Hotels need a machine that takes room service and small parcels from the front desk to guests' doors, day and night, while staff stay with the guests. The product is an indoor hotel delivery robot with two lockable compartments, and a charging dock that stands against a wall.

It drives alone through corridors and lifts, over carpet, tile, ramps and door sills, among children and people who lean on things. Guests open only their own compartment. Drinks get spilt. Staff must be able to stop the robot, and to push it away when its battery is flat.

The part that holds the goods must be exchangeable: the robot leaves it on the hotel's storage rack and takes another, without anyone lifting it. The rack has two tines, 30 mm wide and 20 mm high, 268 mm between centres. They enter from behind, with their tops about 455 mm above the floor at the tips, and slope down 0.6° toward the tips.

The maker is a service-robot firm with its own assembly and test hall. Its suppliers offer casting, machining, plastics, sheet metal, welding, electronics, rubber, wiring and finishing.

| Need | Target or limit |
|---|---|
| Volume | 3,000 a year |
| Load | 10 kg in each compartment |
| Largest item, each compartment | 280 x 280 x 180 mm |
| Width and length | 600 mm each |
| Circle for turning on the spot | 650 mm |
| Height, in any state | 1,200 mm |
| Mass, empty, without dock | 70 kg |
| Speed | at least 1.2 m/s |
| Ramp, laden, also held without power | 10° |
| Door sill, laden | 12 mm |
| Running time | 12 h a charge |
| Recharge, 100 to 240 V mains | 8 h |
| Guest's hand on an open door or the edge between compartments | 200 N down |
| Push at 1 m height, empty | a fifth of its weight without falling |
| Gap between base and exchangeable part | keeps out IEC 61032 probe 19 |

## Design

**1. What the corridor asks**

At its mass limit the laden robot has 90 kg. I design for a 12° ramp and a 15 mm sill, to leave a margin over the brief. The ramp asks 90 x 9.81 x sin 12° = 184 N, or 7.8 N m on each 170 mm wheel.

**2. Compartments one above the other**

Side by side, two 280 mm items need 560 mm. Walls and door gear add about 40 mm a side, which passes the 600 mm limit. Stacked, they fit a cabin about 394 mm wide at its waist, on a round base of 535 mm. A round base sweeps no corners as it turns; the top's front corners reach about 20 mm further out.

The liner is 310 mm deep and, at its back, 310 mm wide, and a removable divider splits it into two heights of 240 mm. The lit oval between the doors narrows the openings. The lower one is 227 mm high (426 to 653 mm above the floor), the upper one 201 mm (711 to 912 mm).

**3. The robot lifts its own cabin**

A lifting rack would need a drive and power at every parking place. A lift in the chassis is needed once per robot, so the chassis raises the cabin 40 mm. At 38 mm the rack's tines take two steel rails inside the cabin. Once the deck is down again, the cabin's foot clears the chassis by 3 mm.

- Three Tr12x3 screws on a 110 mm radius, joined by one toothed belt, keep the deck level. Three 12 mm posts in ball bushes take side loads.
- Cabin, goods and deck are about 50 kg, or 490 N. The 1.6 N m gearmotor gives 2π x 1.6 / 0.003 x 0.28 = 940 N at 28% efficiency. At 200 rpm it lifts at 10 mm/s.
- The thread locks itself, so the lift needs no brake.
- A cone on the deck finds the cabin from 15 mm aside. Two pins at unequal distances then seat it one way round only.
- Four permanent-electro magnets hold the cabin without current and release it when fed.

**4. Keeping fingers out of the lift gap**

A flange in the cabin's foot runs 1.5 to 1.9 mm from an upright lip on the chassis. At full stroke the opening is 5.5 mm. The ledge below carries a safety edge all round; a touch stops the lowering and sends the cabin up again.

**5. Wheels that keep their grip**

A geared motor of 60 mm diameter and about 150 mm length, reaching inward from its wheel, would rise to 85 + 15 + 30 = 130 mm on a sill. The battery starts at 113 mm, so I buy hub motors: 8.5 N m rated, 16 N m peak, with a 10 N m spring brake. At 157 rpm they give 1.4 m/s.

Separate swing arms would change the tyres' load whenever the motors drive or brake. Instead, an 8 mm steel beam ties two milled aluminium carriages into one axle, which slides upright on four 12 mm posts. It moves 21 mm down for the foot of a ramp and 15 mm up for a sill.

Four springs of 69 N and the axle's own 100 N press the tyres down with about 375 N. The 12° ramp then asks a friction of 184 / 375 = 0.49. At full droop 4 x 36 + 100 = 244 N remain.

Four casters carry the rest. An acetal skid between each pair rides up a sill at 17°, which leaves the casters 7 mm to climb.

**6. Doors that guests will lean on**

A flap hinged at its foot would put 284 mm of door between guest and goods. I hinge each door at the side, on goosenecks about an axis behind the side shell, so 312 mm stay clear when it is open.

The empty robot tips at the latest when about 589 x 185 / 324 = 336 N hang on an open door's free edge, so I design the doors for 360 N. Already at (589 - 375) x 185 / 324 = 122 N its rear casters lift, and it leans forward as the axle droops. At the full 21 mm it leans 6.5°. With its centre of mass estimated at 0.4 m and the hand 0.9 m up, it then falls at 589 x (185 - 45) / (324 + 102) = 194 N. The moment is 360 x 0.339 = 122 N m. Two bushes 191 mm apart take it as 640 N each. The arms are 10 mm S355 plate, welded to a 5 mm upright; I estimate 190 MPa in them.

An Oldham coupling keeps this load off the motor. A door of about 1.5 kg, with its centre 0.15 m from the axis, asks 0.4 N m on a 10° ramp; the motor gives 1 N m. Its clutch slips at 1.5 N m, which is 4.4 N at the free edge. A 12 N solenoid draws each sprung latch bolt. But the divider only rests in the liner: a guest can lift it and reach the other compartment, so it needs a catch that only staff can open.

Between the doors, a 12 x 8 mm bar stiffens the waist rail. Alone over 326 mm it sees 200 x 326 / 4 / 128 = 127 MPa under a guest's hand.

**7. Seeing, stopping and lasting the shift**

A laser scanner looks out of a slot in the chassis. Two range cameras in the same slot watch the floor from 0.2 to 1.4 m ahead. At 2 m/s² a stop from full speed takes 1.4² / 4 = 0.49 m.

Stop buttons on chassis and cabin open two relays in series. A key switch with its own small battery lets off the wheel brakes for pushing, for 0.6 / 0.7 = 0.86 h.

The 25.6 V, 30 Ah pack holds 768 Wh, which is 12.8 h at 60 W. It slides out through a hatch in the front skirt. The dock charges at 6 A from 100 to 240 V mains through two sprung plungers; diodes keep the robot's contact bars dead away from the dock.

**8. How the pieces are made**

- Skirts, shells, doors, pods, liner and covers: ABS injection mouldings, mostly 3 mm thick. At 3,000 a year moulds are justified, and they form bosses, hooks and curved skin in one piece. The shapes carry draft.
- Cabin frame: mostly 2 and 3 mm steel, laser-cut, bent, welded and powder-coated.
- Chassis: a 5 mm steel base plate, a 6 mm aluminium top plate and two 3 mm steel channels.
- Wheel carriages are milled. Bearing housings, pins and lift posts are turned.
- Bumper ring: moulded EPDM. Light lenses: moulded polycarbonate and cut acrylic.
- Bought: hub motors, casters, lead screws, ball bushes, gearmotors, latches, magnets, sensors, batteries, computers and charger.

**9. Cables**

Wheel leads loop from the axle to the battery strap. Two looms loop up to the moving deck. A floating connector joins the cabin, whose main loom climbs behind the liner.

**10. Order of assembly**

1. Fit skids, rim, casters and wheel posts to the base plate.
2. Clamp the hub motors into the axle, lower it onto the posts, and fit springs and frame walls.
3. Fit tray, battery strap, driver, power board and charge contacts.
4. Build the lift on the top plate, time its screws, then fit the plate.
5. Add bumper, front skirt, collar, deck and rear skirt; slide in the battery.
6. Weld and coat the cabin frame; fit latches, door drives and doors.
7. Fit shells, pods, lights and top; slide in the liner and close the back.
8. Set the cabin on the deck and test the robot on its dock.

For service, the top's screws are reached through holes in the upper compartment's ceiling. Fuses lie behind a snap cover in the rear skirt.

**11. Check against the brief**

| Target | Verdict |
|---|---|
| 3,000 a year | Processes chosen for it; not costed |
| 10 kg each | Lift force met: 940 N against 490 N; divider and liner floor to be load-tested |
| 280 x 280 x 180 mm item | Met: 201 mm at the upper opening, the smaller of the two, and 302 x 300 mm inside the divider's rim |
| 600 mm width and length | Met: 535 mm |
| 650 mm turning circle | Met: about 575 mm, over the top's front corners |
| 1,200 mm height | Met: 1,050 mm, 1,090 mm raised |
| 70 kg | About 60 kg estimated; to be weighed |
| 1.2 m/s | The motors give 1.4 m/s; missed among people, where the scanner must be a safety-rated one |
| 10° ramp | Missed downhill, where a hard stop could tip the robot. Torque and brakes met: 6.5 N m a wheel plus rolling drag, against 8.5 and 10 N m; grip to be tested |
| 12 mm sill | To be tested, like carpet and the gap at a lift's door |
| 12 h | 12.8 h at 60 W; to be tested |
| 8 h recharge | 30 / 6 = 5 h plus the final taper, but about 8 h plus taper if the robot goes on drawing 60 W; what may stay on in the dock has to be worked out, then tested |
| 200 N hand load | Missed on the open upper door: the robot falls at about 194 N. On the lower, 0.67 m up, the same sum gives 206 N, too close for its estimates. To be tested: the 127 MPa in the bar leave out the twist from a hand ahead of it; door arms and welds too, and the changed robot's stand with an open door loaded |
| Push at 1 m | Missed forward, and backward after reversing, at best 185 / 1,000 = 18.5% of the weight, and sideways, about 105 N estimated |
| Probe 19 | 5.5 mm at full stroke, against the probe's 5.6 mm. Play and moulding tolerances use up that 0.1 mm, so the lip must rise, by how much is to be worked out; then to be tested |
| Rack | The tines fit the slots of 44 x 32 mm; entry, with 2 mm to spare under the rails at full stroke, to be tested |

The weak stand against a push is the price of the small base: tyres and casters already stand close to the rim. So the base must grow toward the allowed 600 mm, with both moved outward, and a movable stop must keep the axle's droop short except at a sill and at a ramp's foot, where the tyres need up to about 20 mm, and more on the larger base, to reach the floor. Base and stop have to be worked out against the push and 200 N on an open door. A laden crawl over a 15 mm sill needs about 211 N of thrust, above the 200 N rated and below the 376 N peak. It also asks a friction of about 0.7, so on slippery tile the robot needs a run-up. Hard braking down a steep ramp makes the robot nod. It could fall, so the controller must cap speed and braking by the slope. It can't soften the quick stop or the spring brakes, so the speed must be low enough for stops by button or scanner too; the limits have to be worked out and tested laden.

The bumper's 2 mm stroke serves only at 0.1 m/s; above that the sensors must stop the robot. For that the scanner must be a safety-rated one that works the wheel driver's quick stop and both stop relays directly, yet leaves the doors their power while a guest stands before the robot; its room in the slot and its price have to be worked out. The battery has little reserve for ageing: a loss of 48 / 768 = 6% ends the 12 h, so a larger pack or a lower draw has to be found. The space between liner and doors has no further seal. A 4 mm dam and the divider's 3 mm rim hold only about 0.2 and 0.13 litres, as both floors slope to the doors, and that only on the level, so a seal or drain must be added there.

The model below still has the 535 mm base, the unchecked droop, the plain scanner, the loose divider, the low lip, the battery without reserve, the unsealed space round the liner and no slope limits. I won't release it until all eight are changed.

design.py (build123d, millimetres) builds the pieces and their assembly, and ends with product, the parts list, where each made piece names the folder of its shop programs. Its other words: bodies: what moves as one, the first standing still; joins: how the copies of a body hold; joints: a tree, each at 0 in the pose drawn; stops: copies that meet at the end of a range; couples: gears, screws, belts and cables; followers: pushed along until they touch; rolls: how it runs on the floor; springs: their two ends; order: each copy with the way it comes from, and how far; show: about six seconds of the product at work; along: threaded on before the wire is fixed; carries: the load of its use; yearly: how many are made in a year; spec: the ratings, loads, sizes and flows of such a product; drives: what moves each axis; tools: tool points with their payload; unit: two parts of one bought reducer or screw; harnesses: wires and cables with their ends, holds and runs, cut to length. Part 1 of 4:

FILE: design.py
"""Hotel delivery robot: a round lifting chassis, a cabin with two compartments, and its charging dock."""
from functools import cache
from math import cos, hypot, radians, sin, tan

from build123d import *


SIDES = (-1, 1)
WALL = 3  # moulded shells
DRAFT = 0.6
SHEET, BRACKET, PLATE = 2, 3, 4  # steel gauges
M3_FREE, M4_FREE, M5_FREE, M6_FREE = 3.4, 4.5, 5.5, 6.6
CLINCH_HOLE = {3: 4.2, 4: 5.4, 5: 6.4}
STANDOFF_HOLE, STANDOFF_H, PCB = 4.2, 8, 2
BOSS_D, BOSS_PILOT, PILOT_DEEPEST = 7, 2.8, 27  # for 3.5 thread-forming screws


def grid(x, y, cx=0, cy=0):
    """The four corners at +-x, +-y about a centre."""
    return [(cx + i * x, cy + j * y) for i in SIDES for j in SIDES]


def pair(x, y):
    return [(s * x, y) for s in SIDES]


def shifted(points, by):
    return [(x + by[0], y + by[1]) for x, y in points]


def polar(r, angles, cx=0, cy=0):
    return [(cx + r * cos(radians(a)), cy + r * sin(radians(a))) for a in angles]


# ---- Chassis skin
BASE_R = 267.5
RIM_Z, RING_Z, SKIRT_Z, CREASE_Z, SLOT_Z, COLLAR_Z, LEDGE_Z, LIP_Z = 33, 49, 63, 275, 314, 342, 360, 401
SKIRT_R, CREASE_R, LEDGE_R = 264.5, 262, 254
# A flange in the cabin's foot runs 1.5 clear of an upright lip and ends 5.5 from it at full stroke, which keeps out a child's finger (IEC 61032 probe 19).
# The ledge under the foot is a safety edge all round: a touch stops the lowering and sends the cabin up again
LIP_R, LIP_TOP_R, FOOT_R, WELL_R, LIP_FLANGE_Z = 241.4, 240.9, 242.8, 228, 394
SEAM_EDGE, SEAM_LEADS = (242, 253, 4), polar(246.5, (240, 135))  # inner and outer radius, height; the leads of the front and the rear half
# Two range cameras in the collar look out through the scan slot and see the floor from 0.2 to 1.4 m ahead, with or without a cabin
FLOOR_SENSOR, FLOOR_SENSOR_TURN, FLOOR_SENSOR_DIP, FLOOR_SENSOR_R, THIN_SHEET = (22, 12, 7), 17, 36, 232, 1
SENSOR_BRACKET_HOLES, SENSOR_LEAD_X = pair(6, -217), -24
HATCH, FUSE_COVER = (182, 107, 292), (150, 172, 268)  # width, bottom, top; the fuse cover is at the back
COVER_LAP, COVER_GAP, HOOK_W, HOOK_CATCH = 3, 0.8, 24, [(3.2, -0.3), (3.2, 0.8)]
SKIRT_SEAM_Y = -25
WEDGE_NOSE, WEDGE_END = (52, -160), (256, 0)  # back walls of the scan slot
LIFT_WELL_R = 142
SCANNER_Y, SCANNER_D = -205, 78
CONTACT_Z, CONTACT_PITCH, CONTACT_Y, BAR = 133, 26, 258, (72, 14)  # the bars lie 7.5 inside the bumper
BLOCK_W, BLOCK_H, BLOCK_DEEP, BLOCK_DROP = 124, 80, 30, 12
BAR_STUDS, BLOCK_BOSSES, BEAM_WINDOW = pair(25, 0), pair(14, 0), (0, -36)
CHASSIS_STOP, BUTTONS = (35, 325), [(35, 230), (43, 230)]  # angle and height of the stop, power and brake release buttons
BUTTON_HOLES, STOP_HOLE = (8.2, 16.2), 22.5  # IEC 60947 16 and 22 mm panel holes
EDGE_LEAD_X = 30

# ---- Chassis frame
BASE_TOP, BASE_T, BASE_PLATE_R = 46, 5, 258
TOP_Z, TOP_T, TOP_PLATE_R = 286, 6, 252
FRAME_X, FRAME_HALF, FRAME_SCREW_X = 139, 100, 122
FRAME_SCREWS = [(s * FRAME_SCREW_X, y) for s in SIDES for y in (-72, -42, 42, 72)]
TOP_SCREWS = [(s * FRAME_SCREW_X, y) for s in SIDES for y in (-88, -20, 20, 88)]
RIM_SCREW_R, RIM_SCREW_ANGLES = 250, (15, 50, 83, 97, 130, 165)
FRONT_POSTS = pair(190, -22) + pair(38, -148)
REAR_POSTS = polar(232.5, (20, 65, 115, 160))
CASTERS, CASTER_H, CASTER_WHEEL_D, CASTER_TRAIL, CASTER_SWEEP = grid(64, 201), 86, 65, 16, 102
BRIDGE_TOP, BRIDGE_POSTS = CASTER_H + BASE_T, pair(12, 168) + pair(126, 200)
# A skid between each pair of casters slides up a 15 mm sill at 17 degrees and leaves the wheels 7 to climb; it also bridges a lift's door gap
SKIDS, SKID, SKID_CLEAR, SKID_TOE, SKID_WALL, SKID_BOSSES = [(0, y) for _, y in CASTERS[:2]], (17, 80), 7, 18, 2.5, [(0, -26), (0, 26)]
SKID_SCREWS = [p for at in SKIDS for p in shifted(SKID_BOSSES, at)]
RELEASE_BATTERY, RELEASE_BATTERY_AT, RELEASE_BATTERY_EARS = (60, 54, 34), (150, 129), pair(36, 0)
BATTERY, BATTERY_Y, BATTERY_Z, PAD_T, PAD_GAP = (160, 260, 112), 2, 113, 5, 3.5  # the foam is squeezed by 30%
BAY_FRONT, BAY_BACK, STRAP_TOP = BATTERY_Y - BATTERY[1] / 2, BATTERY_Y + BATTERY[1] / 2 + PAD_GAP, BATTERY_Z + BATTERY[2] + PAD_GAP + SHEET
TRAY_HALF, TRAY_POSTS, BATTERY_SCREWS = 112, pair(102, -70) + pair(102, 84), pair(25, 244)
DRIVER_Y, DRIVER_EARS, COMPUTER_Y, COMPUTER_EARS = 30, grid(55, 55), 78, grid(89, 30)
DRIVER_SCREWS, COMPUTER_SCREWS = shifted(DRIVER_EARS, (0, DRIVER_Y)), shifted(COMPUTER_EARS, (0, COMPUTER_Y))
POWER_BOARD, POWER_BOARD_HOLES, BOARD_Z = (220, 108), grid(104, 48) + [(0, -48), (0, 48)], 175
CLIFF_Y = 248
CLIFF_SENSORS, CLIFF_EARS = [(-184, -128, 90), (0, -CLIFF_Y, 0), (184, -128, 90), (0, CLIFF_Y, 0)], pair(15, 0)  # x, y, turn
AERIAL = (-127, 176)
SCANNER_SCREWS = polar(28, (90, 210, 330))

# ---- Drive wheels and suspension
# Both wheels ride on one axle that slides upright, so neither driving nor braking changes their load, and the body cannot lean on its springs.
# Four long springs of 69 N and the axle's own 100 N press the tyres down with 375 N: less than the bare chassis weighs, twice what 12 degrees ask.
# They are preloaded by 44, so 250 N are left at the foot of that slope, where the casters bridge and the axle drops by 20.
# The leading casters touch 185 ahead, so that, laden, it can brake at 0.5 m/s2 down that slope with the trailing ones on the floor.
TRACK, WHEEL_D, WHEEL_W, AXLE_D, AXLE_FLATS = 405, 170, 50, 16, 14
AXLE_Z, DROOP, BUMP = WHEEL_D / 2, 21, 15  # the foot of a 12 degree ramp; a 15 mm sill
BUFFER_D, BUFFER_H, CUP_SPIGOT, CUP_FLANGE, CUP_FLANGE_D = 17, 12, 27, 3, 27
CARRIAGE, CARRIAGE_X, CARRIAGE_Z = (30, 116, 80), 158, BASE_TOP + BUFFER_H + DROOP
CARRIAGE_BORES, WHEEL_POST_D, BALL_BUSH_D, CLIP_GROOVE = [(0, -42), (0, 42)], 12, 21, (9, 1.15)  # LM12UU; DIN 6799
WHEEL_POSTS = [p for at in pair(CARRIAGE_X, 0) for p in shifted(CARRIAGE_BORES, at)]
SPRING_D, SPRING_WIRE, SPRING_FITTED = 23, 2.2, 2 * CUP_SPIGOT + BUFFER_H + BUMP
SPRING_Z = CARRIAGE_Z + CARRIAGE[2] + CUP_FLANGE
CUP_Z = SPRING_Z + SPRING_FITTED
BEAM_W, BEAM_T, CAP_SCREW, CAP_THREAD, CAP_DRILLED, BORE_LEAD_IN = 48, 8, 15, 19, 23, 0.4

# ---- Lift
STROKE, LEAD, LIFT_R = 40, 3, 110  # a rack takes the cabin at 38 of the stroke, and the chassis then clears it by 3
SCREW_ANGLES = (270, 30, 150)
LIFT_SCREWS, GUIDES, LIFT_MOTOR = polar(LIFT_R, SCREW_ANGLES), polar(LIFT_R, (90, 210, 330)), (0, 165)
BEARING_D, BEARING_W = 22, 7  # 608, two to a screw
HOUSING_H, HOUSING_FLANGE, HOUSING_LIP, HOUSING_HOLES = 16, 4, 19, polar(21, (60, 120, 240, 300))
PULLEY_Z, PULLEY_D, LIFT_MOTOR_HOLES = 310, 33.6, grid(20, 20)
DECK_Z, DECK_T, DECK_R = 370, 6, 224
FLANGE_HOLES, BUSH_HOLES, BUSH_L, BUSH_FLANGE = pair(16, 0), polar(16, range(45, 360, 90)), 30, 6
POST_H = DECK_Z - DECK_T - TOP_Z + TOP_T + STROKE
# The deck cover's cone finds the cabin from 15 aside and the pins then square it; they stand unevenly, so it seats one way round only
CONE_R, CONE_TOP_R, CONE_H, CONE_FLANGE_R, CONE_SCREWS, FLOOR_HOLE = 134.5, 121, 26, 147, polar(141, (0, 120, 240)), 272
PINS, PIN_D = [(0, -185), (0, 160)], 20
MAGNETS, MAGNET_D, MAGNET_H, MAGNET_EARS = grid(125, 120), 35, 7, pair(25, 0)
SEAT_SWITCH, SEAT_TURN, SEAT_BODY, SEAT_EARS = (138, 153), -42, (22, 14), pair(17, 0)
RACK_SLOTS, RACK_SLOT, RACK_RAIL_X = pair(134, 408), (44, 32), 112  # a rack's two tines, 20 high, come in from behind under the rails and fall 0.6 degrees as these do
COUPLER, COUPLER_HOLES, COUPLER_CUT = (68, 191), pair(21, 0), (31, 15)
VANE, LIMIT_FOOT, LIMIT_Z = (-165, 60), (-165, 68), 310
LIMITS = [(LIMIT_FOOT[0], LIMIT_Z + rise) for rise in (2, STROKE - 2)]  # both trip before the hard stops, the upper one at the rack's height

# ---- Cabin skin. Rows: height, half width, front, back, fullness of the front and of the rear corners
FOOT_Z, BAND_Z, BAND_H = 366, 682, 26
ROUND = cos(radians(45))
WAIST = (197, 218, 205, 6, 2)
CABIN_ROWS = [(FOOT_Z, 253, 253, 253, ROUND, ROUND), (BAND_Z - BAND_H / 2, *WAIST), (BAND_Z + BAND_H / 2, *WAIST), (1060, 212, 226, 210, 6, 6)]
FOOT_HEEL = CABIN_ROWS[0][1] - WALL - 0.5
TOP_SLOPE, EAVES_Z, EAVES_GAP = 9.5, 986, 0.3
EAVES = Plane((0, 0, EAVES_Z), (1, 0, 0), (0, -sin(radians(TOP_SLOPE)), cos(radians(TOP_SLOPE))))
COVER_EDGE, COVER_CROWN, COVER_LIP, COVER_H = (211, 227, 218, 6.5, 6.5), (136, 126, 138, 6.5, 6.5), 7, 42
SEAM_X, PANEL_HALF, PACK_HALF, DOOR_HALF, DOOR_GAP = 167, 166.5, 164, 162, 3
LENS_SEAT, GROOVE_DEEP, SILL_TOP, SILL_HALF = 2, 4, 379, PANEL_HALF + 15
PACK = [(214, 1060), (234, 465), (176, 378)]  # side view of the flat back
DOOR_CREST = [(76, 909), (80, 921), (170, 916)]  # upper door's top edge, right half
CREST_FALL = 900  # the seam's fall to the corners is a moulded step in the door, which swings under the header there
OVAL, OVAL_WINDOW = (48, 29), (43, 23)
BROW_HALF, BROW_Z, BROW_TOP, BROW_Y = 70, 912, 948, -237
SCREEN, SCREEN_Y, SCREEN_EARS, SCREEN_SEAT = (226, 146), -30, grid(124, 40), 24
SPEAKER, SPEAKER_Y, SPEAKER_EARS, SPEAKER_SEAT = (70, 31), 92, pair(42, 0), 27.8
# A spilt drink stays outside: foam frames, squeezed by a third, seal the screen and back a waterproof membrane under the speaker's holes
GASKET_T, GASKET_W, GASKET_GAP, MEMBRANE_T = 3, 5.5, 2, 0.2
SCREEN_CASE = (SCREEN[0] + 12, SCREEN[1] + 12)
COVER_BOSSES, COVER_SEAT = grid(136, 90), 10
STOP_BUTTON = (-80, 500)
FLARE = 2.35  # lean of the upper side walls
POD_Y, POD_Z, POD_H = -31, 890, 50
POD_FOOT, POD_FACE, POD_RAKE = (70, -78, 84), (46, -66, 16), 15  # half length, bottom, top at the middle
POD_WALL, POD_BOSSES, POD_COUNTERBORE, POD_WINDOW_Z = 2.5, [(0, -50), (0, 2)], 20, -26
POD_DIMPLE = (0, -12)
POD_X = WAIST[0] + (POD_Z - CABIN_ROWS[2][0]) * tan(radians(FLARE))

# ---- Cabin frame and doors
FLOOR_TOP = DECK_Z + MAGNET_H + BRACKET
JAMB_Y, MOUTH_Y, BACK_FRAME_Y, ROOF_Z = -148, -146, 175, 930
LINER, LINER_Z = (310, 310, 492), 671  # two compartments of 310 x 310 x 240 and the divider
LINER_FLOOR = LINER_Z - LINER[2] / 2 - LINER[1] * tan(radians(DRAFT))  # at the mouth
LINER_TOP = 2 * LINER_Z - LINER_FLOOR + WALL
LINER_BOSSES, DIVIDER_H, DIVIDER_RIM = grid(95, 200), 12, 3
# The doors turn on goosenecks about an axis behind the side shell; open, they and their latches leave x = +-156 clear
HINGE, HINGE_L, HINGE_WEB_X, HINGE_WEB_Y, DOOR_SWING, CLEAR_HALF = (177, -170), 184, 117, -203, 90, 156
DOOR_MIDDLES, DOOR_ROW, HINGE_WEB_W, HINGE_WEB_T = (562, 800), 70, 32, 5
HINGE_HOLES, FREE_END_HOLES = grid(10, DOOR_ROW, HINGE_WEB_X), [(-126, s * DOOR_ROW) for s in SIDES]
DOOR_FRAME_HOLES = HINGE_HOLES + FREE_END_HOLES
DOOR_SHAFT_D, DOOR_FLAT, ARM_T, ARM_EYE, EAR_T, EAR_W, EAR_EYE, DOOR_BUSH_D = 8, 3.5, 10, 18, 5, 22, 17, 10
UPPER_EAR_Z = HINGE_L + 1.5  # from a door bracket's foot; 0.5 of end play between the bushes' flanges
# A door that is pushed past its swing lays its upper arm against a finger of the hinge bracket, short of the side shell's edge
FINGER_W, FINGER_ROOT, FINGER_REACH, FINGER_DROP = 8, 21, 32, 23
DOOR_PIN_D, DOOR_PIN_L, DOOR_PIN_JOURNAL, DOOR_PIN_ENDS = DOOR_SHAFT_D - 0.07, 26, 9, (-EAR_T - 1.5, UPPER_EAR_Z + EAR_T + 0.5)
COUPLING_D, COUPLING_L, COUPLING_BORE, COUPLING_SCREWS = 20, 23, 8.5, (4, 19)
COUPLING_Z = HINGE_L - ARM_T - 1 - COUPLING_L
HINGE_SET_SCREWS = (ARM_T / 2, *(COUPLING_Z + z for z in COUPLING_SCREWS), HINGE_L - ARM_T / 2)
DOOR_MOTOR_Z, DOOR_MOTOR_L, DOOR_MOTOR_HOLES, MOTOR_LEAD_Z, LEAD_HOLE = COUPLING_Z - 3 - BRACKET, 84, [(0, -8), (0, 8)], 34, 12
MOTOR_BRACKET_Z, MOTOR_BRACKET_HOLES = DOOR_MOTOR_Z + 17, [(0, -4), (0, 4)]
KEEPER_X, KEEPER_H, LATCH_X, LATCH_Y, LATCH_THROW, LATCH_HOLES = -159.5, 104, -174, -164, 6, grid(3.5, 32, 3.5)
BOLT_AXIS, BOLT_TAIL, BOLT_THREAD = [(0, 9.5)], -3, 8
DOOR_SWITCH, DOOR_SWITCH_SCREW = (-167, 50), (0, 7)  # x, and height over the latch
DOOR_BUFFERS = [(KEEPER_X, z + s * 20) for z in DOOR_MIDDLES for s in SIDES]
RAIL_Z, RAIL_BAR, RAIL_BAR_X = 676.5, (354, 12, 8), 7
THRESHOLD_Z, RAIL_LIP_Y, BAR_BOSSES = 422, -200, pair(94, 688)
HEADER_BOSSES, HEADER_TAB_Y = pair(156, 941), -206
CAMERA_TAB_Y, CAMERA_DIP, CAMERA_HOLES = -184.5, 40, pair(22.5, 0)  # it sees the floor from 0.4 m ahead of the bumper
LOAD_CAMERA, LOAD_CAMERA_EARS = (0, -40), pair(20, 0)
CABIN_BOARD, CABIN_BOARD_AT, CABIN_BOARD_HOLES = (160, 100), (35, 100), grid(74, 44)
CABIN_BATTERY_AT, CABIN_BATTERY_EARS = (-95, 75), pair(40, 0)
BACK_SCREWS, BACK_FRAME_TOP, BACK_FRAME_FEET = pair(25, 415) + pair(95, 900), pair(40, 942), pair(22, 193)

# ---- Dock
DOCK_Y, DOCK_FOOT, DOCK_STEP, DOCK_H = 378, 3, 195, 402
TUB, HOOD = (318, 186, 56), (334, 202, 64)  # width, depth, corner radius
DOCK_SCREWS, HOOD_SCREWS, HOOD_SEAT, CHARGER_X, CHARGER_EAR = grid(52, 52, -14), pair(40, 0), 388, 66, 52
CHARGER, CHARGER_SCREWS = (88, 166, 50), [(CHARGER_X, s * CHARGER_EAR) for s in SIDES]
NOSE_DEEP, NOSE_BOSSES, NOSE_BUFFERS, GUIDE_HOLE, BEACON_HOLE = 14, pair(36, 0), pair(52, 0), 20, 8
# Docked, each contact is pressed in by 7 with 10 N; the buffers meet the robot 2.7 further on, before the contacts' last 6 run out
PLUNGER_OUT, PLUNGER_IN, PLUNGER_HEAD, CONTACT_SPRING = 7, 6, 28, (11, 0.9, 25)  # the spring's diameter, wire and fitted length


# ---- Work planes and common features
def level(z):
    return Plane.XY.offset(z)


def across(y):
    """Sketch in x and z; the normal points to the front."""
    return Plane.XZ.offset(-y)


def along(x):
    """Sketch in y and z; the normal points to +x."""
    return Plane.YZ.offset(x)


def pad(plane, points, height, r=0, mode=Mode.ADD):
    """Extrudes a polygon along the plane's normal."""
    with BuildSketch(plane) as sketch:
        Polygon(*points, align=None)
        if r:
            fillet(sketch.vertices(), r)
    return extrude(sketch.sketch, height, dir=plane.z_dir, mode=mode)


def blocks(plane, centres, w, h, height, r=0, mode=Mode.ADD):
    with BuildSketch(plane) as sketch:
        with Locations(*centres):
            RectangleRounded(w, h, r) if r else Rectangle(w, h)
    return extrude(sketch.sketch, height, dir=plane.z_dir, mode=mode)


def discs(plane, centres, d, height, mode=Mode.ADD):
    with BuildSketch(plane) as sketch:
        with Locations(*centres):
            Circle(d / 2)
    return extrude(sketch.sketch, height, dir=plane.z_dir, mode=mode)


def holes(plane, centres, d, depth):
    """Holes that go in against the plane's normal."""
    discs(plane, centres, d, -depth, Mode.SUBTRACT)


def windows(plane, centres, w, h, depth, r=0):
    blocks(plane, centres, w, h, -depth, r, Mode.SUBTRACT)


def hexagon(z, flats, height, mode=Mode.ADD):
    with BuildSketch(level(z)) as sketch:
        RegularPolygon(flats / 2, 6, major_radius=False)
    extrude(sketch.sketch, height, mode=mode)


def turned(profile, arc=360, mode=Mode.ADD):
    """Revolves (radius, z) points about z."""
    with BuildSketch(Plane.XZ) as sketch:
        Polygon(*profile, align=None)
    return revolve(sketch.sketch, Axis.Z, arc, mode=mode)


def folded(plane, middle, t, width, inside=1):
    """Sheet of thickness t along a middle line; inside is the bends' inner radius in thicknesses."""
    points = [Vector(p) for p in middle]
    normals = [(b - a).normalized().cross(Vector(0, 0, 1)) for a, b in zip(points, points[1:])]
    mitres = [normals[0], *((a + b) / (1 + a.dot(b)) for a, b in zip(normals, normals[1:])), normals[-1]]
    right, left = ([p + m * (s * t / 2) for p, m in zip(points, mitres)] for s in (1, -1))
    with BuildSketch(plane) as sketch:
        Polygon(*right, *left[::-1], align=None)
        for k in range(1, len(points) - 1):
            outer, inner = (right[k], left[k]) if normals[k - 1].cross(normals[k]).Z > 0 else (left[k], right[k])
            fillet(sketch.vertices().sort_by_distance(inner)[0], inside * t)
            fillet(sketch.vertices().sort_by_distance(outer)[0], (inside + 1) * t)
    extrude(sketch.sketch, width, dir=plane.z_dir)


def cones(plane, centres, d, length, draft=DRAFT):
    """Drafted posts that grow from d along the plane's normal."""
    return [Solid.make_cone(d / 2, d / 2 + length * tan(radians(draft)), length, plane.shift_origin(plane.from_local_coords(c))) for c in centres]


def bosses(plane, centres, length, within=None):
    """Screw bosses with their mouths on the plane; they end in the wall that within runs through."""
    for centre, post in zip(centres, cones(plane, centres, BOSS_D, length)):
        mouth = plane.from_local_coords(centre)
        reach = min((hit - mouth).length for hit, _ in within.find_intersection_points(Axis(mouth, plane.z_dir)) if (hit - mouth).dot(plane.z_dir) > 0) if within else length
        add(post & within if within else post)
        add(cones(plane, [centre], BOSS_PILOT, min(reach - 0.8, PILOT_DEEPEST), -DRAFT), mode=Mode.SUBTRACT)


def tapered(plane, w, h, r, height, draft=1):
    """A rounded block that narrows away from the plane."""
    less = abs(height) * tan(radians(draft))
    with BuildPart() as part:
        for z, d in ((0, 0), (height, less)):
            with BuildSketch(plane.offset(z)):
                RectangleRounded(w - 2 * d, h - 2 * d, r - d)
        loft(ruled=True)
    return part.part


ORIGIN = [(0, 0)]


# ---- Skin
def outline(z, half, front, back, full_front, full_back, inset=0):
    """A plan of four conics, from a circle to a rounded square."""
    edges = []
    for sx, sy in ((1, 1), (-1, 1), (-1, -1), (1, -1)):
        deep, full = (back, full_back) if sy > 0 else (front, full_front)
        corner = ((0.5 + full) / (1 + full) * hypot(half, deep) - inset) / hypot(half - inset, deep - inset)
        x, y = sx * (half - inset), sy * (deep - inset)
        edges.append(Edge.make_bezier(*[(x, 0, z), (x, y, z), (0, y, z)][::sx * sy], weights=[1, (corner - 0.5) / (1 - corner), 1]))
    return Wire(edges)


@cache
def cabin_body(inset=0):
    return Solid.make_loft([outline(*row, inset) for row in CABIN_ROWS], ruled=True)


def waist_ring(outer, inner, height):
    """A band round the waist, between two depths under the skin."""
    z = BAND_Z - height / 2
    return Solid.extrude(Face(outline(z, *WAIST, outer), [outline(z, *WAIST, inner)]), (0, 0, height))


def light_groove(grow):
    """The lens's seat, and under it the channel of the LED strip."""
    return [waist_ring(-5, LENS_SEAT + grow, BAND_H - 1 + 2 * grow), waist_ring(-4, GROOVE_DEEP + grow, 12 + 2 * grow)]


def foot_flange():
    """Turns in from the cabin's lower edge toward the chassis' lip."""
    with BuildPart() as part:
        turned([(FOOT_R, FOOT_Z + 0.12), (FOOT_HEEL, FOOT_Z), (FOOT_HEEL + 1.5, FOOT_Z), (FOOT_HEEL + 1.5, FOOT_Z + 2), (FOOT_R, FOOT_Z + 1.8)])
    return part.part


def pack_body(inset=0):
    """The flat back that stands out of the cabin's round rear corners."""
    (y0, z0), (y1, z1), (y2, z2) = PACK
    half = PACK_HALF - inset
    with BuildPart() as part:
        pad(along(-SEAM_X), [(120, z0), (y0 - inset, z0), (y1 - inset, z1 + inset / 3), (y2 - inset, z2 + inset / 3), (120, z2 + inset / 3)], 2 * SEAM_X)
        pad(level(FOOT_Z), [(-half, 150), (half, 150), (half - 2, 250), (2 - half, 250)], 700, mode=Mode.INTERSECT)
    return part.part


def shoulder_r(z):
    return CREASE_R + (LEDGE_R - CREASE_R) * (z - CREASE_Z) / (LEDGE_Z - CREASE_Z)


def skirt_r(z):
    return shoulder_r(z) if z > CREASE_Z else SKIRT_R + (CREASE_R - SKIRT_R) * (z - SKIRT_Z) / (CREASE_Z - SKIRT_Z)


def skirt_line(inset, top):
    return [(SKIRT_R - inset, SKIRT_Z), (CREASE_R - inset, CREASE_Z), (shoulder_r(top - inset) - inset, top - inset)]


def lip_line(inset, top):
    return [(LIP_R - inset + (LIP_TOP_R - LIP_R) * (z - LEDGE_Z) / (LIP_Z - LEDGE_Z), z) for z in (LEDGE_Z - inset, top)]


def skirt_body(inset):
    with BuildPart() as part:
        turned([(0, SKIRT_Z), *skirt_line(inset, LEDGE_Z), (0, LEDGE_Z - inset)])
    return part.part


def cover_outline(size, less):
    """A cover's outline, drawn through the front of the skirt."""
    w, z0, z1 = size
    with BuildPart() as part:
        blocks(across(-235), [(0, (z0 + z1) / 2)], w - 2 * less, z1 - z0 - 2 * less, 80, 9 - less)
    return part.part


def cover_seat(size):
    """The opening behind a cover, with the rebate in which it lies flush."""
    return cover_outline(size, COVER_LAP) + (cover_outline(size, 0) - skirt_body(WALL / 2))


def hook_root(size, side):
    """The point of the skin at the middle of an opening's side edge, and the way in which the skin runs on from there."""
    x, z = size[0] / 2 - COVER_LAP, (size[1] + size[2]) / 2
    y = -(skirt_r(z) ** 2 - x ** 2) ** 0.5
    return Vector(side * x, y, z), Vector(-side * y, x).normalized()


def at_hook(size, side, profile):
    """A profile of (depth under the skin, reach past the opening's edge)."""
    root, way = hook_root(size, side)
    with BuildPart() as part:
        pad(level(root.Z - HOOK_W / 2), [(root.X + side * past, root.Y + (deep + past * way.Y) / abs(way.X)) for deep, past in profile], HOOK_W)
    return part.part


def hook_throat(size, side):
    """The gap under a hook, open straight to the side."""
    slope = hook_root(size, side)[1].Y
    return at_hook(size, side, [(1.35, HOOK_CATCH[0][1]), *HOOK_CATCH, (15, HOOK_CATCH[-1][1]), (15, 40), (1.35 - 41 * slope, 40)])


def skirt_cover(size):
    """The curved panel bows by 3 more to let the hooks on its two sides snap behind the skirt."""
    with BuildPart() as part:
        add((skirt_body(0) - skirt_body(WALL / 2)) & cover_outline(size, COVER_GAP))
        add((skirt_body(1) - skirt_body(2.5)) & cover_outline(size, COVER_LAP - HOOK_CATCH[0][1]))
        for side in SIDES:
            add(at_hook(size, side, [(2, HOOK_CATCH[0][1]), *HOOK_CATCH, (4, 0.75), (6, -0.4), (6, -2.2), (2, -2.3)]))
            add(hook_throat(size, side), mode=Mode.SUBTRACT)
    return part.part


def make_battery_hatch():
    return skirt_cover(HATCH)


def make_fuse_cover():
    return skirt_cover(FUSE_COVER)


def wedge_body(inset, z0, z1, draft=1):
    """The island behind the scanner, through which the lift rises."""
    (x0, y0), (x1, y1) = WEDGE_NOSE, WEDGE_END
    far = (2 * x1 - x0, 2 * y1 - y0)
    with BuildPart() as part:
        for z in (z0, z1):
            with BuildSketch(level(z)):
                Polygon((-x0, y0), (x0, y0), far, (-far[0], far[1]), align=None)
                offset(amount=(z - COLLAR_Z - 1) * tan(radians(draft)) - inset, kind=Kind.INTERSECTION)
        loft(ruled=True)
    return part.part


def make_front_skirt():
    with BuildPart() as part:
        turned([*skirt_line(0, SLOT_Z), (LIFT_WELL_R, SLOT_Z), (LIFT_WELL_R, SLOT_Z - WALL), *skirt_line(WALL, SLOT_Z)[::-1]])
        tongue, seam = shoulder_r(SLOT_Z) - WALL - 1.5, SKIRT_SEAM_Y - 1
        pad(level(0), [(-300, -300), (300, -300), (300, seam), (tongue, seam), (tongue, 0), (-tongue, 0), (-tongue, seam), (-300, seam)], LIP_Z, mode=Mode.INTERSECT)
        holes(level(SLOT_Z), [(0, SCANNER_Y)], SCANNER_D + 3, WALL)
        holes(level(SLOT_Z), FRONT_POSTS, M4_FREE, WALL)
        add(cover_seat(HATCH), mode=Mode.SUBTRACT)
    return part.part


def contact_window():
    return tapered(Plane((0, 242, CONTACT_Z - BLOCK_DROP), (1, 0, 0), (0, 1, 0)), BLOCK_W + 1, BLOCK_H + 1, 10, 90, -1)


def fuse_window():
    return cover_seat(FUSE_COVER).rotate(Axis.Z, 180)


def rear_skirt_moulding():
    with BuildPart() as part:
        flange = [(LIP_TOP_R - 2, LIP_Z), (LIP_TOP_R - 2.2, LIP_FLANGE_Z), (WELL_R, LIP_FLANGE_Z), (WELL_R, LIP_FLANGE_Z - WALL)]
        turned([*skirt_line(0, LEDGE_Z), *lip_line(0, LIP_Z), *flange, *lip_line(WALL, LIP_FLANGE_Z - WALL)[::-1], *skirt_line(WALL, LEDGE_Z)[::-1]])
        pad(along(-300), [(SKIRT_SEAM_Y, 0), (300, 0), (300, LIP_Z + 1), (0.5, LIP_Z + 1), (0.5, SLOT_Z), (SKIRT_SEAM_Y, SLOT_Z)], 600, mode=Mode.INTERSECT)
        add([contact_window(), fuse_window()], mode=Mode.SUBTRACT)
        holes(level(LIP_FLANGE_Z), REAR_POSTS, M4_FREE, WALL)
        holes(level(LEDGE_Z), SEAM_LEADS[1:], 6, WALL)
    return part.part


def button_plane(angle, z):
    """On the rear skirt, z outward."""
    r, (x, y) = skirt_r(z), polar(1, [angle])[0]
    return Plane((r * x, r * y, z), (-y, x, 0), (x, y, r - skirt_r(z + 1)))


def make_rear_skirt():
    with BuildPart() as part:
        add(rear_skirt_moulding())
        holes(button_plane(*CHASSIS_STOP).offset(1), ORIGIN, STOP_HOLE, 6)
        for at, d in zip(BUTTONS, BUTTON_HOLES):
            holes(button_plane(*at).offset(1), ORIGIN, d, 6)
    return part.part


def lip_hollow(wall):
    """The collar's lip is cored out from below."""
    low, high = SLOT_Z - 1, LIP_Z - wall
    with BuildPart() as part:
        turned([(WELL_R + wall, low), (shoulder_r(low) - wall, low), skirt_line(wall, LEDGE_Z)[-1], *lip_line(wall, high), (WELL_R + wall + 1, high)])
    return part.part


SENSOR_PLANES = [Plane(Pos(Z=COLLAR_Z) * Rot(0, 0, s * FLOOR_SENSOR_TURN)) for s in SIDES]


def lead_ways():
    """From the lip's hollow into the well, beside each floor sensor and too narrow for a finger."""
    return [tapered(Plane(plane.location * Pos(SENSOR_LEAD_X, -WELL_R, -1)), 5.5, 14, 2, 12, 3) for plane in SENSOR_PLANES]


def make_collar():
    well = Solid.make_cone(WELL_R, WELL_R + 1.2, 100, level(SLOT_Z + WALL))
    with BuildPart() as part:
        turned([(0, SLOT_Z), (shoulder_r(SLOT_Z), SLOT_Z), (LEDGE_R, LEDGE_Z), *lip_line(0, LIP_Z), (0, LIP_Z)])
        split(bisect_by=across(0))
        add(Solid.make_cylinder(BASE_R + 10, COLLAR_Z - SLOT_Z, level(SLOT_Z)) - wedge_body(0, SLOT_Z, COLLAR_Z), mode=Mode.SUBTRACT)
        add(well & Solid.make_cylinder(BASE_R, 100, level(COLLAR_Z + WALL)), mode=Mode.SUBTRACT)
        add(well & wedge_body(WALL, SLOT_Z, LIP_Z), mode=Mode.SUBTRACT)
        add(lip_hollow(WALL) - (wedge_body(0, SLOT_Z - 2, LIP_Z) - wedge_body(2.4, SLOT_Z - 3, LIP_Z + 1, -DRAFT)), mode=Mode.SUBTRACT)
        holes(level(LIP_Z), ORIGIN, 2 * LIFT_WELL_R, 100)
        holes(level(SLOT_Z + WALL), FRONT_POSTS, M4_FREE, WALL)
        holes(level(LEDGE_Z), SEAM_LEADS[:1], 6, WALL)
        add(lead_ways(), mode=Mode.SUBTRACT)
        for plane in SENSOR_PLANES:
            add(cones(plane.offset(1), SENSOR_BRACKET_HOLES, BOSS_D, 10, -DRAFT))
            add(cones(plane, SENSOR_BRACKET_HOLES, BOSS_PILOT - 0.1, 11), mode=Mode.SUBTRACT)
    return part.part


def floor_sensor_plane():
    """On its bracket's leaning face, z along the view."""
    root = Plane((0, -FLOOR_SENSOR_R, -THIN_SHEET / 2), (1, 0, 0), (0, -cos(radians(FLOOR_SENSOR_DIP)), -sin(radians(FLOOR_SENSOR_DIP))))
    return Plane(root.location * Pos(0, 8, THIN_SHEET / 2))


def make_sensor_bracket():
    """Screwed under the slot's ceiling, which is at z = 0."""
    tip, z, w = floor_sensor_plane().from_local_coords((0, FLOOR_SENSOR[1] / 2, -THIN_SHEET / 2)), -THIN_SHEET / 2, FLOOR_SENSOR[0] + 2
    with BuildPart() as part:
        folded(along(-w / 2), [(SENSOR_BRACKET_HOLES[0][1] + 6, z), (-FLOOR_SENSOR_R, z), (tip.Y, tip.Z)], THIN_SHEET, w)
        holes(level(0), SENSOR_BRACKET_HOLES, 3.9, THIN_SHEET)
    return part.part


def make_bumper_rim():
    """Half of the lowest hoop; its upstand carries the rubber ring and centres the skirts."""
    seat = SKIRT_R - WALL
    with BuildPart() as part:
        turned([(SKIRT_R + 0.3, RIM_Z), (SKIRT_R, RING_Z), (seat, RING_Z), (seat - 0.4, SKIRT_Z + 7), (seat - 2.2, SKIRT_Z + 7), (seat - 2.6, RING_Z),
                (244, RING_Z), (244, BASE_TOP), (seat, BASE_TOP), (seat + 0.5, RIM_Z)], 180)
        pad(along(-300), [(-1, RING_Z), (30, RING_Z), (32, 80), (-1, 80)], 600, mode=Mode.SUBTRACT)
        pad(across(SKIRT_R), shifted([(-5, RING_Z + 2), (5, RING_Z + 2), (6, 80), (-6, 80)], (EDGE_LEAD_X, 0)), 10, mode=Mode.SUBTRACT)  # the safety edge's lead
        holes(level(RING_Z), CASTERS[1::2], CASTER_SWEEP - 7, WALL)
        windows(level(RING_Z), [(0, CLIFF_Y - 2)], 45, 20, WALL, 2)
        holes(level(RING_Z), polar(RIM_SCREW_R, RIM_SCREW_ANGLES), M4_FREE, WALL)
    return part.part


def make_bumper_ring():
    """A hollow bead; the rib under its crown lies 0.1 off the safety edge, so the first touch works it."""
    middle, seat, low, high = (RING_Z + SKIRT_Z) / 2, SKIRT_R - WALL, RING_Z + 2.5, SKIRT_Z - 2.5
    with BuildPart() as part:
        with BuildSketch(Plane.XZ):
            with BuildLine():
                for outer, inner in ((RING_Z, low), (SKIRT_Z, high)):
                    Polyline((SKIRT_R, outer), (seat, outer), (seat, inner), (SKIRT_R - 0.7, inner))
                ThreePointArc((SKIRT_R, RING_Z), (BASE_R, middle), (SKIRT_R, SKIRT_Z))
                ThreePointArc((SKIRT_R - 0.7, low), (BASE_R - 2.2, middle), (SKIRT_R - 0.7, high))
            make_face()
            Polygon((SKIRT_R - 0.9, middle - 0.6), (BASE_R - 1.5, middle - 1.5), (BASE_R - 1.5, middle + 1.5), (SKIRT_R - 0.9, middle + 0.6), align=None)
        revolve(axis=Axis.Z)
    return part.part


SHELL_BOSSES = [(-123, 640), (122, 590), (-123, 790), (122, 790)]  # y, z
STRIP_HOLE, POD_HOLE = (60, BAND_Z), (POD_Y, POD_Z + POD_WINDOW_Z)  # cable ways


def pod_plane(side):
    """On the side wall: y up the wall, z outward."""
    return Plane((side * POD_X, POD_Y, POD_Z), (0, side, 0), (side * cos(radians(FLARE)), 0, -sin(radians(FLARE))))


def seam_bevel():
    """Breaks the side shell's front edge where the upper door's heel swings past."""
    with BuildPart() as part:
        for z in (BAND_Z + BAND_H / 2 + 1, DOOR_CREST[-1][1] + DOOR_GAP):
            y = min(hit.Y for hit, _ in cabin_body().find_intersection_points(Axis((SEAM_X, 0, z), (0, 1, 0))))
            with BuildSketch(level(z)):
                Polygon((SEAM_X - 1, y + 1.7), (SEAM_X - 1, y - 2), (SEAM_X + 7, y - 2), align=None)
        loft(ruled=True)
    return part.part


@cache
def make_right_shell():
    with BuildPart() as part:
        add(cabin_body())
        add(cabin_body(WALL) - light_groove(2.8), mode=Mode.SUBTRACT)
        add(light_groove(0), mode=Mode.SUBTRACT)
        add(foot_flange() - Solid.make_box(SILL_HALF + 0.5, 300, 10, Plane((0, -300, FOOT_Z - 1))))
        split(bisect_by=along(SEAM_X))
        split(bisect_by=EAVES, keep=Keep.BOTTOM)
        add(seam_bevel(), mode=Mode.SUBTRACT)
        bosses(along(SEAM_X), SHELL_BOSSES, 60, cabin_body(WALL / 2))
        holes(along(230), [STRIP_HOLE], 10, 50)
        holes(along(230), [POD_HOLE], 30, 50)
        holes(along(230), [tuple(pod_plane(1).from_local_coords(p))[1:] for p in POD_BOSSES], 4, 50)
    return part.part


def make_left_shell():
    with BuildPart() as part:
        add(make_right_shell())
        mirror(about=Plane.YZ, mode=Mode.REPLACE)
        # Without power, staff screw an M3 release key through these holes into a bolt's tail and draw it back
        holes(along(-SEAM_X), [(LATCH_Y - BOLT_AXIS[0][1], z) for z in DOOR_MIDDLES], M4_FREE, 60)
    return part.part


def back_plane():
    """On the flat back at the stop button, z outward."""
    (y0, z0), (y1, z1), (x, z) = PACK[0], PACK[1], STOP_BUTTON
    return Plane((x, y1 + (y0 - y1) * (z - z1) / (z0 - z1), z), (-1, 0, 0), (0, z0 - z1, y1 - y0))


def back_wells(inset):
    """Sunk seats of the back shell's screws."""
    return cones(Plane((0, BACK_FRAME_Y + SHEET + inset, 0), (-1, 0, 0), (0, 1, 0)), BACK_SCREWS, 16 - 2 * inset, 90, 1)


def rack_slots():
    """The ways in for a rack's tines."""
    return [tapered(Plane((x, 180, z), (1, 0, 0), (0, 1, 0)), *RACK_SLOT, 4, 90, -1) for x, z in RACK_SLOTS]


def make_back_shell():
    with BuildPart() as part:
        add(cabin_body())
        add(pack_body())
        add((cabin_body(WALL) + pack_body(WALL)) - back_wells(0), mode=Mode.SUBTRACT)
        add(foot_flange())
        blocks(level(FOOT_Z - 1), [(0, 220)], 2 * PANEL_HALF, 120, 700, mode=Mode.INTERSECT)
        split(bisect_by=EAVES.offset(-EAVES_GAP), keep=Keep.BOTTOM)
        add(back_wells(2.5), mode=Mode.SUBTRACT)
        holes(across(BACK_FRAME_Y), BACK_SCREWS, M4_FREE, 6)
        holes(across(215), [STOP_BUTTON], STOP_HOLE, 30)
        add(rack_slots(), mode=Mode.SUBTRACT)
    return part.part


def front_panel(points):
    """The cabin's front wall within an outline seen from ahead."""
    add(cabin_body())
    add(cabin_body(WALL), mode=Mode.SUBTRACT)
    pad(across(-100), points, 200, mode=Mode.INTERSECT)


def oval(size, y, depth, grow=0, mode=Mode.ADD):
    with BuildSketch(across(y)) as sketch:
        with Locations((0, BAND_Z)):
            Ellipse(size[0] + grow, size[1] + grow)
    return extrude(sketch.sketch, depth, mode=mode)


def hinge_place(middle):
    """On the doors' axis, at the foot of the bracket of the door with this middle height."""
    return Pos(*HINGE, middle - HINGE_L / 2)


def door_back(middle):
    """The frame's bosses, and the rebate with which the heel passes over the side shell."""
    add(cabin_body(1.4) & Solid.make_box(10, 100, 700, Plane((DOOR_HALF - 4, -260, FOOT_Z))), mode=Mode.SUBTRACT)
    bosses(across(HINGE_WEB_Y), shifted(HINGE_HOLES, (0, middle)), 40, cabin_body(WALL / 2))
    bosses(across(HINGE_WEB_Y + HINGE_WEB_T), shifted(FREE_END_HOLES, (0, middle)), 40, cabin_body(WALL / 2))


def crest(rise=0):
    half = [(x - rise, z + rise) for x, z in DOOR_CREST[:2]] + [(x, z + rise + 2) for x, z in DOOR_CREST[1:]] if rise else DOOR_CREST
    return [(-x, z) for x, z in half[::-1]] + half


def make_lower_door():
    low, high = SILL_TOP + DOOR_GAP, BAND_Z - BAND_H / 2 - DOOR_GAP
    with BuildPart() as part:
        front_panel([(-DOOR_HALF, low), (DOOR_HALF, low), (DOOR_HALF, high), (-DOOR_HALF, high)])
        oval(OVAL, -200, 50, DOOR_GAP, Mode.SUBTRACT)
        door_back(DOOR_MIDDLES[0])
    return part.part


def make_upper_door():
    low = BAND_Z + BAND_H / 2 + DOOR_GAP
    with BuildPart() as part:
        front_panel([(170, low), (-170, low), *crest()])
        blocks(level(low), [(0, -200)], 2 * DOOR_HALF, 100, 300, mode=Mode.INTERSECT)
        oval(OVAL, -200, 50, DOOR_GAP, Mode.SUBTRACT)
        for s in SIDES:
            (x0, z0), x1 = DOOR_CREST[1], DOOR_HALF - 6
            corner = pad(across(-190), [(s * x0, z0 + 1), (s * x1, z0 + 1), (s * x1, CREST_FALL)], 50, mode=Mode.PRIVATE)
            add(corner - cabin_body(1), mode=Mode.SUBTRACT)
        door_back(DOOR_MIDDLES[1])
    return part.part


def make_header():
    with BuildPart() as part:
        front_panel([*crest(DOOR_GAP), (170, 1000), (-170, 1000)])
        blocks(level(800), [(0, -200)], 2 * PANEL_HALF, 100, 300, mode=Mode.INTERSECT)
        split(bisect_by=EAVES, keep=Keep.BOTTOM)
        windows(across(-240), [(0, BROW_Z)], 100, 64, 40, 4)  # the depth camera looks through here
        bosses(across(HEADER_TAB_Y), HEADER_BOSSES, 30, cabin_body(WALL / 2))
    return part.part


def make_sill():
    """The strip under the lower door; its tongues lap behind the side shells."""
    with BuildPart() as part:
        add(cabin_body())
        add(cabin_body(WALL + 1.5), mode=Mode.SUBTRACT)
        add(cabin_body(WALL) & Solid.make_box(322, 120, 30, Plane((-161, -280, FOOT_Z - 5))), mode=Mode.SUBTRACT)
        add(foot_flange())
        turned([(FOOT_HEEL, FOOT_Z), (FOOT_HEEL + 5, FOOT_Z + 0.12), (FOOT_HEEL + 5, FOOT_Z - 1)], mode=Mode.SUBTRACT)  # draft
        pad(along(-SILL_HALF), [(-160, FOOT_Z - 1), (-160, SILL_TOP), (-265, SILL_TOP - 1.1), (-265, FOOT_Z - 1)], 2 * SILL_HALF, mode=Mode.INTERSECT)
        for s in SIDES:
            lap = pad(level(FOOT_Z - 1), [(s * (PANEL_HALF + 0.4), -180), (s * (PANEL_HALF - 1), -220), (s * 200, -220), (s * 200, -150), (s * 170, -150)], 20, mode=Mode.PRIVATE)
            add(lap - cabin_body(WALL + 0.05), mode=Mode.SUBTRACT)
    return part.part


def make_waist_bar():
    """The front of the light band, with the lit rim of the oval."""
    with BuildPart() as part:
        add(waist_ring(-0.5, 2, 80))
        with BuildSketch(across(-100)):
            with Locations((0, BAND_Z)):
                Rectangle(2 * PANEL_HALF, BAND_H)
                Ellipse(*OVAL)
        extrude(amount=200, mode=Mode.INTERSECT)
        oval(OVAL_WINDOW, 1 - WAIST[1], 2.5, 1)
        holes(across(-230), [(0, BAND_Z)], 12, 20)
        bosses(across(RAIL_LIP_Y), BAR_BOSSES, 16.5)
    return part.part


def make_oval_window():
    with BuildPart() as part:
        oval(OVAL_WINDOW, -1.5 - WAIST[1], 2)
        holes(across(-230), [(0, BAND_Z)], 12, 20)
    return part.part


def make_side_lens():
    with BuildPart() as part:
        add(waist_ring(-0.5, LENS_SEAT - 0.05, BAND_H - 1.2))
        split(bisect_by=along(SEAM_X))
    return part.part


def cover_body(inset=0):
    """The hipped top, standing on the eaves."""
    rows = [outline(-inset, *COVER_EDGE, inset), outline(COVER_LIP - 0.7 * inset, *COVER_EDGE, inset + 0.8), outline(COVER_H - inset, *COVER_CROWN, inset / 5)]
    return Solid.make_loft(rows, ruled=True)


def make_top_cover():
    with BuildPart() as part:
        add(cover_body())
        add(cover_body(WALL), mode=Mode.SUBTRACT)
        bosses(level(COVER_SEAT), COVER_BOSSES, 40, cover_body(WALL / 2))
        bosses(level(SCREEN_SEAT), shifted(SCREEN_EARS, (0, SCREEN_Y)), 16)
        bosses(level(SPEAKER_SEAT), shifted(SPEAKER_EARS, (0, SPEAKER_Y)), 12)
        windows(level(COVER_H), [(0, SCREEN_Y)], SCREEN[0] + 1, SCREEN[1] + 1, WALL, 4)
        holes(level(COVER_H), [(6 * i, SPEAKER_Y + 6 * j) for i in range(-4, 5) for j in (-1, 0, 1)], 2.5, WALL)
    return part.part


def brow_plane():
    """On the brow's slanted underside, z outward."""
    return Plane((0, BROW_Y + 6, BROW_Z + 12), (1, 0, 0), (0, -2, -1))


def brow_body(inset=0):
    half = BROW_HALF - inset
    with BuildPart() as part:
        pad(along(-BROW_HALF), [(-215, BROW_Z - 0.2 + inset), (BROW_Y + 12 + 0.6 * inset, BROW_Z + inset), (BROW_Y + inset, BROW_Z + 24 + inset / 4),
                                (BROW_Y + inset, BROW_TOP - 1 - inset), (-215, BROW_TOP - inset)], 2 * BROW_HALF)
        pad(level(BROW_Z - 5), [(-half, -215), (half, -215), (half - 4, -245), (4 - half, -245)], 60, mode=Mode.INTERSECT)
    return part.part


def brow_seat():
    """The plane that touches the cabin's front along its middle."""
    (z0, _, y0, *_), (z1, _, y1, *_) = CABIN_ROWS[2:]
    return Plane((0, -y0, z0), (1, 0, 0), (0, z0 - z1, y0 - y1))


def make_brow():
    with BuildPart() as part:
        add(brow_body())
        add(brow_body(2.5), mode=Mode.SUBTRACT)
        split(bisect_by=brow_seat())
        windows(across(-250), [(0, BROW_Z + 12)], 96, 21, 30, 3)
    return part.part


def pod_body(inset=0):
    rake = tan(radians(POD_RAKE))
    with BuildPart() as part:
        for z, r in ((0, 16), (POD_H - inset, 12)):
            half, low, high = (a + (b - a) * z / POD_H for a, b in zip(POD_FOOT, POD_FACE))
            half, low, high = half - 1.1 * inset, low + inset, high - 1.7 * inset
            with BuildSketch(level(z)) as sketch:
                Polygon((-half, low), (half, low), (half, high + half * rake), (-half, high - half * rake), align=None)
                fillet(sketch.vertices(), r - inset)
        loft(ruled=True)
        fillet(part.edges().group_by(Axis.Z)[-1], 6 - inset)
    return part.part


def pod_end_plane(end):
    """On a pod's front or rear face, y upward and z outward."""
    fall = POD_FOOT[0] - POD_FACE[0]
    return Plane((end * (POD_FOOT[0] - 0.6 * fall), POD_WINDOW_Z, 0.6 * POD_H), (fall, 0, -end * POD_H), (end * POD_H, 0, fall))


def pod_light_plane(side=1):
    """On a pod's sloping shoulder, x along the light and z outward."""
    rake, fall = side * tan(radians(POD_RAKE)), POD_FOOT[2] - POD_FACE[2]
    return Plane((0, POD_FOOT[2] - 0.55 * fall, 0.55 * POD_H), (1, rake, 0), (-rake, 1, fall / POD_H))


def pod_port(end):
    return tapered(Plane((end * 40, POD_WINDOW_Z, 0.6 * POD_H), (0, 1, 0), (end, 0, 0)), 30, 9, 3, 80, -1)

@cache
def make_right_pod():
    with BuildPart() as part:
        add(pod_body())
        add(pod_body(POD_WALL), mode=Mode.SUBTRACT)
        add(cones(level(0), POD_BOSSES, BOSS_D, POD_H - 1))
        add(cones(level(0), POD_BOSSES, 4.2, POD_COUNTERBORE, -DRAFT), mode=Mode.SUBTRACT)
        add(cones(level(POD_COUNTERBORE), POD_BOSSES, BOSS_PILOT, POD_H - POD_WALL - POD_COUNTERBORE, -DRAFT), mode=Mode.SUBTRACT)
        add([pod_port(end) for end in SIDES], mode=Mode.SUBTRACT)
        add(cones(level(POD_H - 0.8), [POD_DIMPLE], 15, 1, 45), mode=Mode.SUBTRACT)
        with BuildSketch():
            with Locations((0, pod_light_plane().origin.Y)):
                Rectangle(70, 12, rotation=POD_RAKE)
        extrude(amount=POD_H, mode=Mode.SUBTRACT)
    return part.part


def make_left_pod():
    with BuildPart() as part:
        add(make_right_pod())
        mirror(about=Plane.YZ, mode=Mode.REPLACE)
    return part.part


def pane(w, h, t, r):
    with BuildPart() as part:
        blocks(level(0), ORIGIN, w, h, t, r)
    return part.part


def gasket(w, h):
    with BuildPart() as part:
        blocks(level(0), ORIGIN, w, h, GASKET_T, 2)
        windows(level(GASKET_T), ORIGIN, w - 2 * GASKET_W, h - 2 * GASKET_W, GASKET_T, 4)
    return part.part


def make_screen_gasket():
    return gasket(*SCREEN_CASE)


def make_speaker_gasket():
    return gasket(*SPEAKER)


def make_pod_lens():
    return pane(92, 24, 2, 4)


def make_pod_window():
    return pane(22, 62, 1, 4)


def make_brow_window():
    return pane(116, 26, 1, 4)


# ---- Chassis frame
def plan_of(place, points):
    return [tuple((place * Pos(*p)).position)[:2] for p in points]


CASTER_POSTS = BRIDGE_POSTS + [(x, -y) for x, y in BRIDGE_POSTS]
CLIFF_PLACES = [Pos(x, y, BASE_TOP) * Rot(0, 0, turn) for x, y, turn in CLIFF_SENSORS]
CLIFF_SCREWS = [p for place in CLIFF_PLACES for p in plan_of(place, CLIFF_EARS)]
RELEASE_BATTERY_SCREWS = shifted(RELEASE_BATTERY_EARS, RELEASE_BATTERY_AT)
CAP_HOLES = [(0, s * CAP_SCREW) for s in SIDES]
BEAM_SCREWS = [p for at in pair(CARRIAGE_X, 0) for p in shifted(CAP_HOLES, at)]
MAGNET_SCREWS = [p for at in MAGNETS for p in shifted(MAGNET_EARS, at)]
SEAT_PLACE = Pos(*SEAT_SWITCH, DECK_Z) * Rot(0, 0, SEAT_TURN)
RIM_SCREWS = polar(RIM_SCREW_R, [a + turn for turn in (0, 180) for a in RIM_SCREW_ANGLES])
HOUSING_SCREWS = [p for at in LIFT_SCREWS for p in shifted(HOUSING_HOLES, at)]
NUT_SCREWS = [p for at in LIFT_SCREWS for p in shifted(FLANGE_HOLES, at)]
BUSH_SCREWS = [p for at in GUIDES for p in shifted(BUSH_HOLES, at)]
LIMIT_SCREWS, VANE_SCREWS = shifted(pair(14, 15), LIMIT_FOOT), shifted(pair(7, -15), VANE)


def make_base_plate():
    top = level(BASE_TOP)
    with BuildPart() as part:
        discs(top, ORIGIN, 2 * BASE_PLATE_R, -BASE_T)
        windows(top, pair(TRACK / 2, 0), WHEEL_W + 9, WHEEL_D + 2, BASE_T, 6)
        holes(top, CASTERS, CASTER_SWEEP, BASE_T)
        holes(top, [(1.2 * x, 1.2 * y) for x, y in CASTERS], 70, BASE_T)
        holes(top, BEAM_SCREWS, 13, BASE_T)
        holes(top, [at[:2] for at in CLIFF_SENSORS], 10, BASE_T)
        holes(top, SKID_SCREWS, 3.9, BASE_T)
        holes(top, WHEEL_POSTS, M6_FREE, BASE_T)
        for d, centres in ((3, CLIFF_SCREWS), (4, RIM_SCREWS + COMPUTER_SCREWS + RELEASE_BATTERY_SCREWS), (5, FRAME_SCREWS), (6, CASTER_POSTS + TRAY_POSTS)):
            holes(top, centres, d, BASE_T)
    return part.part


def make_caster_bridge():
    """Carries the two casters of one end."""
    top, half = level(BRIDGE_TOP), [(80, 222), (146, 206), (146, 157)]
    with BuildPart() as part:
        pad(top, half + [(-x, y) for x, y in half[::-1]], -BASE_T, 6)
        holes(top, BRIDGE_POSTS, M6_FREE, BASE_T)
        holes(top, CASTERS[1::2], 8.4, BASE_T)
    return part.part


def skid_body(inset=0):
    (w, length), top, sole = SKID, BASE_TOP - BASE_T, SKID_CLEAR + inset
    with BuildPart() as part:
        add(tapered(level(top), w - 2 * inset, length - 2 * inset, 4 - inset, -top))
        half = [(4, sole), (length / 2 + 1, SKID_TOE + inset), (length / 2 + 1, top)]
        pad(along(-w), half + [(-y, z) for y, z in half[::-1]], 2 * w, mode=Mode.INTERSECT)
    return part.part


def make_skid():
    with BuildPart() as part:
        add(skid_body())
        add(skid_body(SKID_WALL), mode=Mode.SUBTRACT)
        bosses(-level(BASE_TOP - BASE_T), SKID_BOSSES, 30, skid_body(SKID_WALL / 2))
    return part.part


def make_frame_wall():
    x, low, high = FRAME_X - BRACKET / 2, BASE_TOP + BRACKET / 2, TOP_Z - TOP_T - BRACKET / 2
    with BuildPart() as part:
        folded(across(FRAME_HALF), [(112, low), (x, low), (x, high), (112, high)], BRACKET, 2 * FRAME_HALF)
        windows(along(FRAME_X), [(0, BASE_TOP)], BEAM_W + 8, 144, 40, 12)  # the axle beam and the motor's lead
        windows(along(FRAME_X), [(0, 205)], 130, 90, BRACKET, 15)
        holes(level(BASE_TOP + BRACKET), FRAME_SCREWS[4:], M5_FREE, BRACKET)
        holes(level(TOP_Z - TOP_T), TOP_SCREWS[4:], CLINCH_HOLE[5], BRACKET)
        holes(level(TOP_Z - TOP_T), FRAME_SCREWS[4:], 10, BRACKET)  # the driver's way to the lower screws
    return part.part


def make_top_plate():
    top = level(TOP_Z)
    with BuildPart() as part:
        discs(top, ORIGIN, 2 * TOP_PLATE_R, -TOP_T)
        holes(top, ORIGIN, 130, TOP_T)
        holes(top, pair(125, -155) + [(-140, 155)], 64, TOP_T)
        holes(top, [(COUPLER[0] + 2, COUPLER[1] - 8), SEAT_SWITCH], 56, TOP_T)
        holes(top, polar(TOP_PLATE_R - 24, CHASSIS_STOP[:1]), 30, TOP_T)
        holes(top, [(0, SCANNER_Y)], 30, TOP_T)
        holes(top, LIFT_SCREWS, HOUSING_LIP, TOP_T)
        holes(top, TOP_SCREWS, M5_FREE, TOP_T)
        holes(top, WHEEL_POSTS, M6_FREE, TOP_T)
        holes(top, GUIDES, 14, TOP_T)
        holes(top, shifted(SCANNER_SCREWS, (0, SCANNER_Y)), M3_FREE, TOP_T)
        holes(top, HOUSING_SCREWS + BUSH_SCREWS + FRONT_POSTS + REAR_POSTS + LIMIT_SCREWS, 4, TOP_T)
        with BuildSketch(top):  # the motor slides to tension the belt
            with Locations(LIFT_MOTOR):
                SlotOverall(24, 18, rotation=90)
                with Locations(*LIFT_MOTOR_HOLES):
                    SlotOverall(9, M4_FREE, rotation=90)
        extrude(amount=-TOP_T, mode=Mode.SUBTRACT)
    return part.part
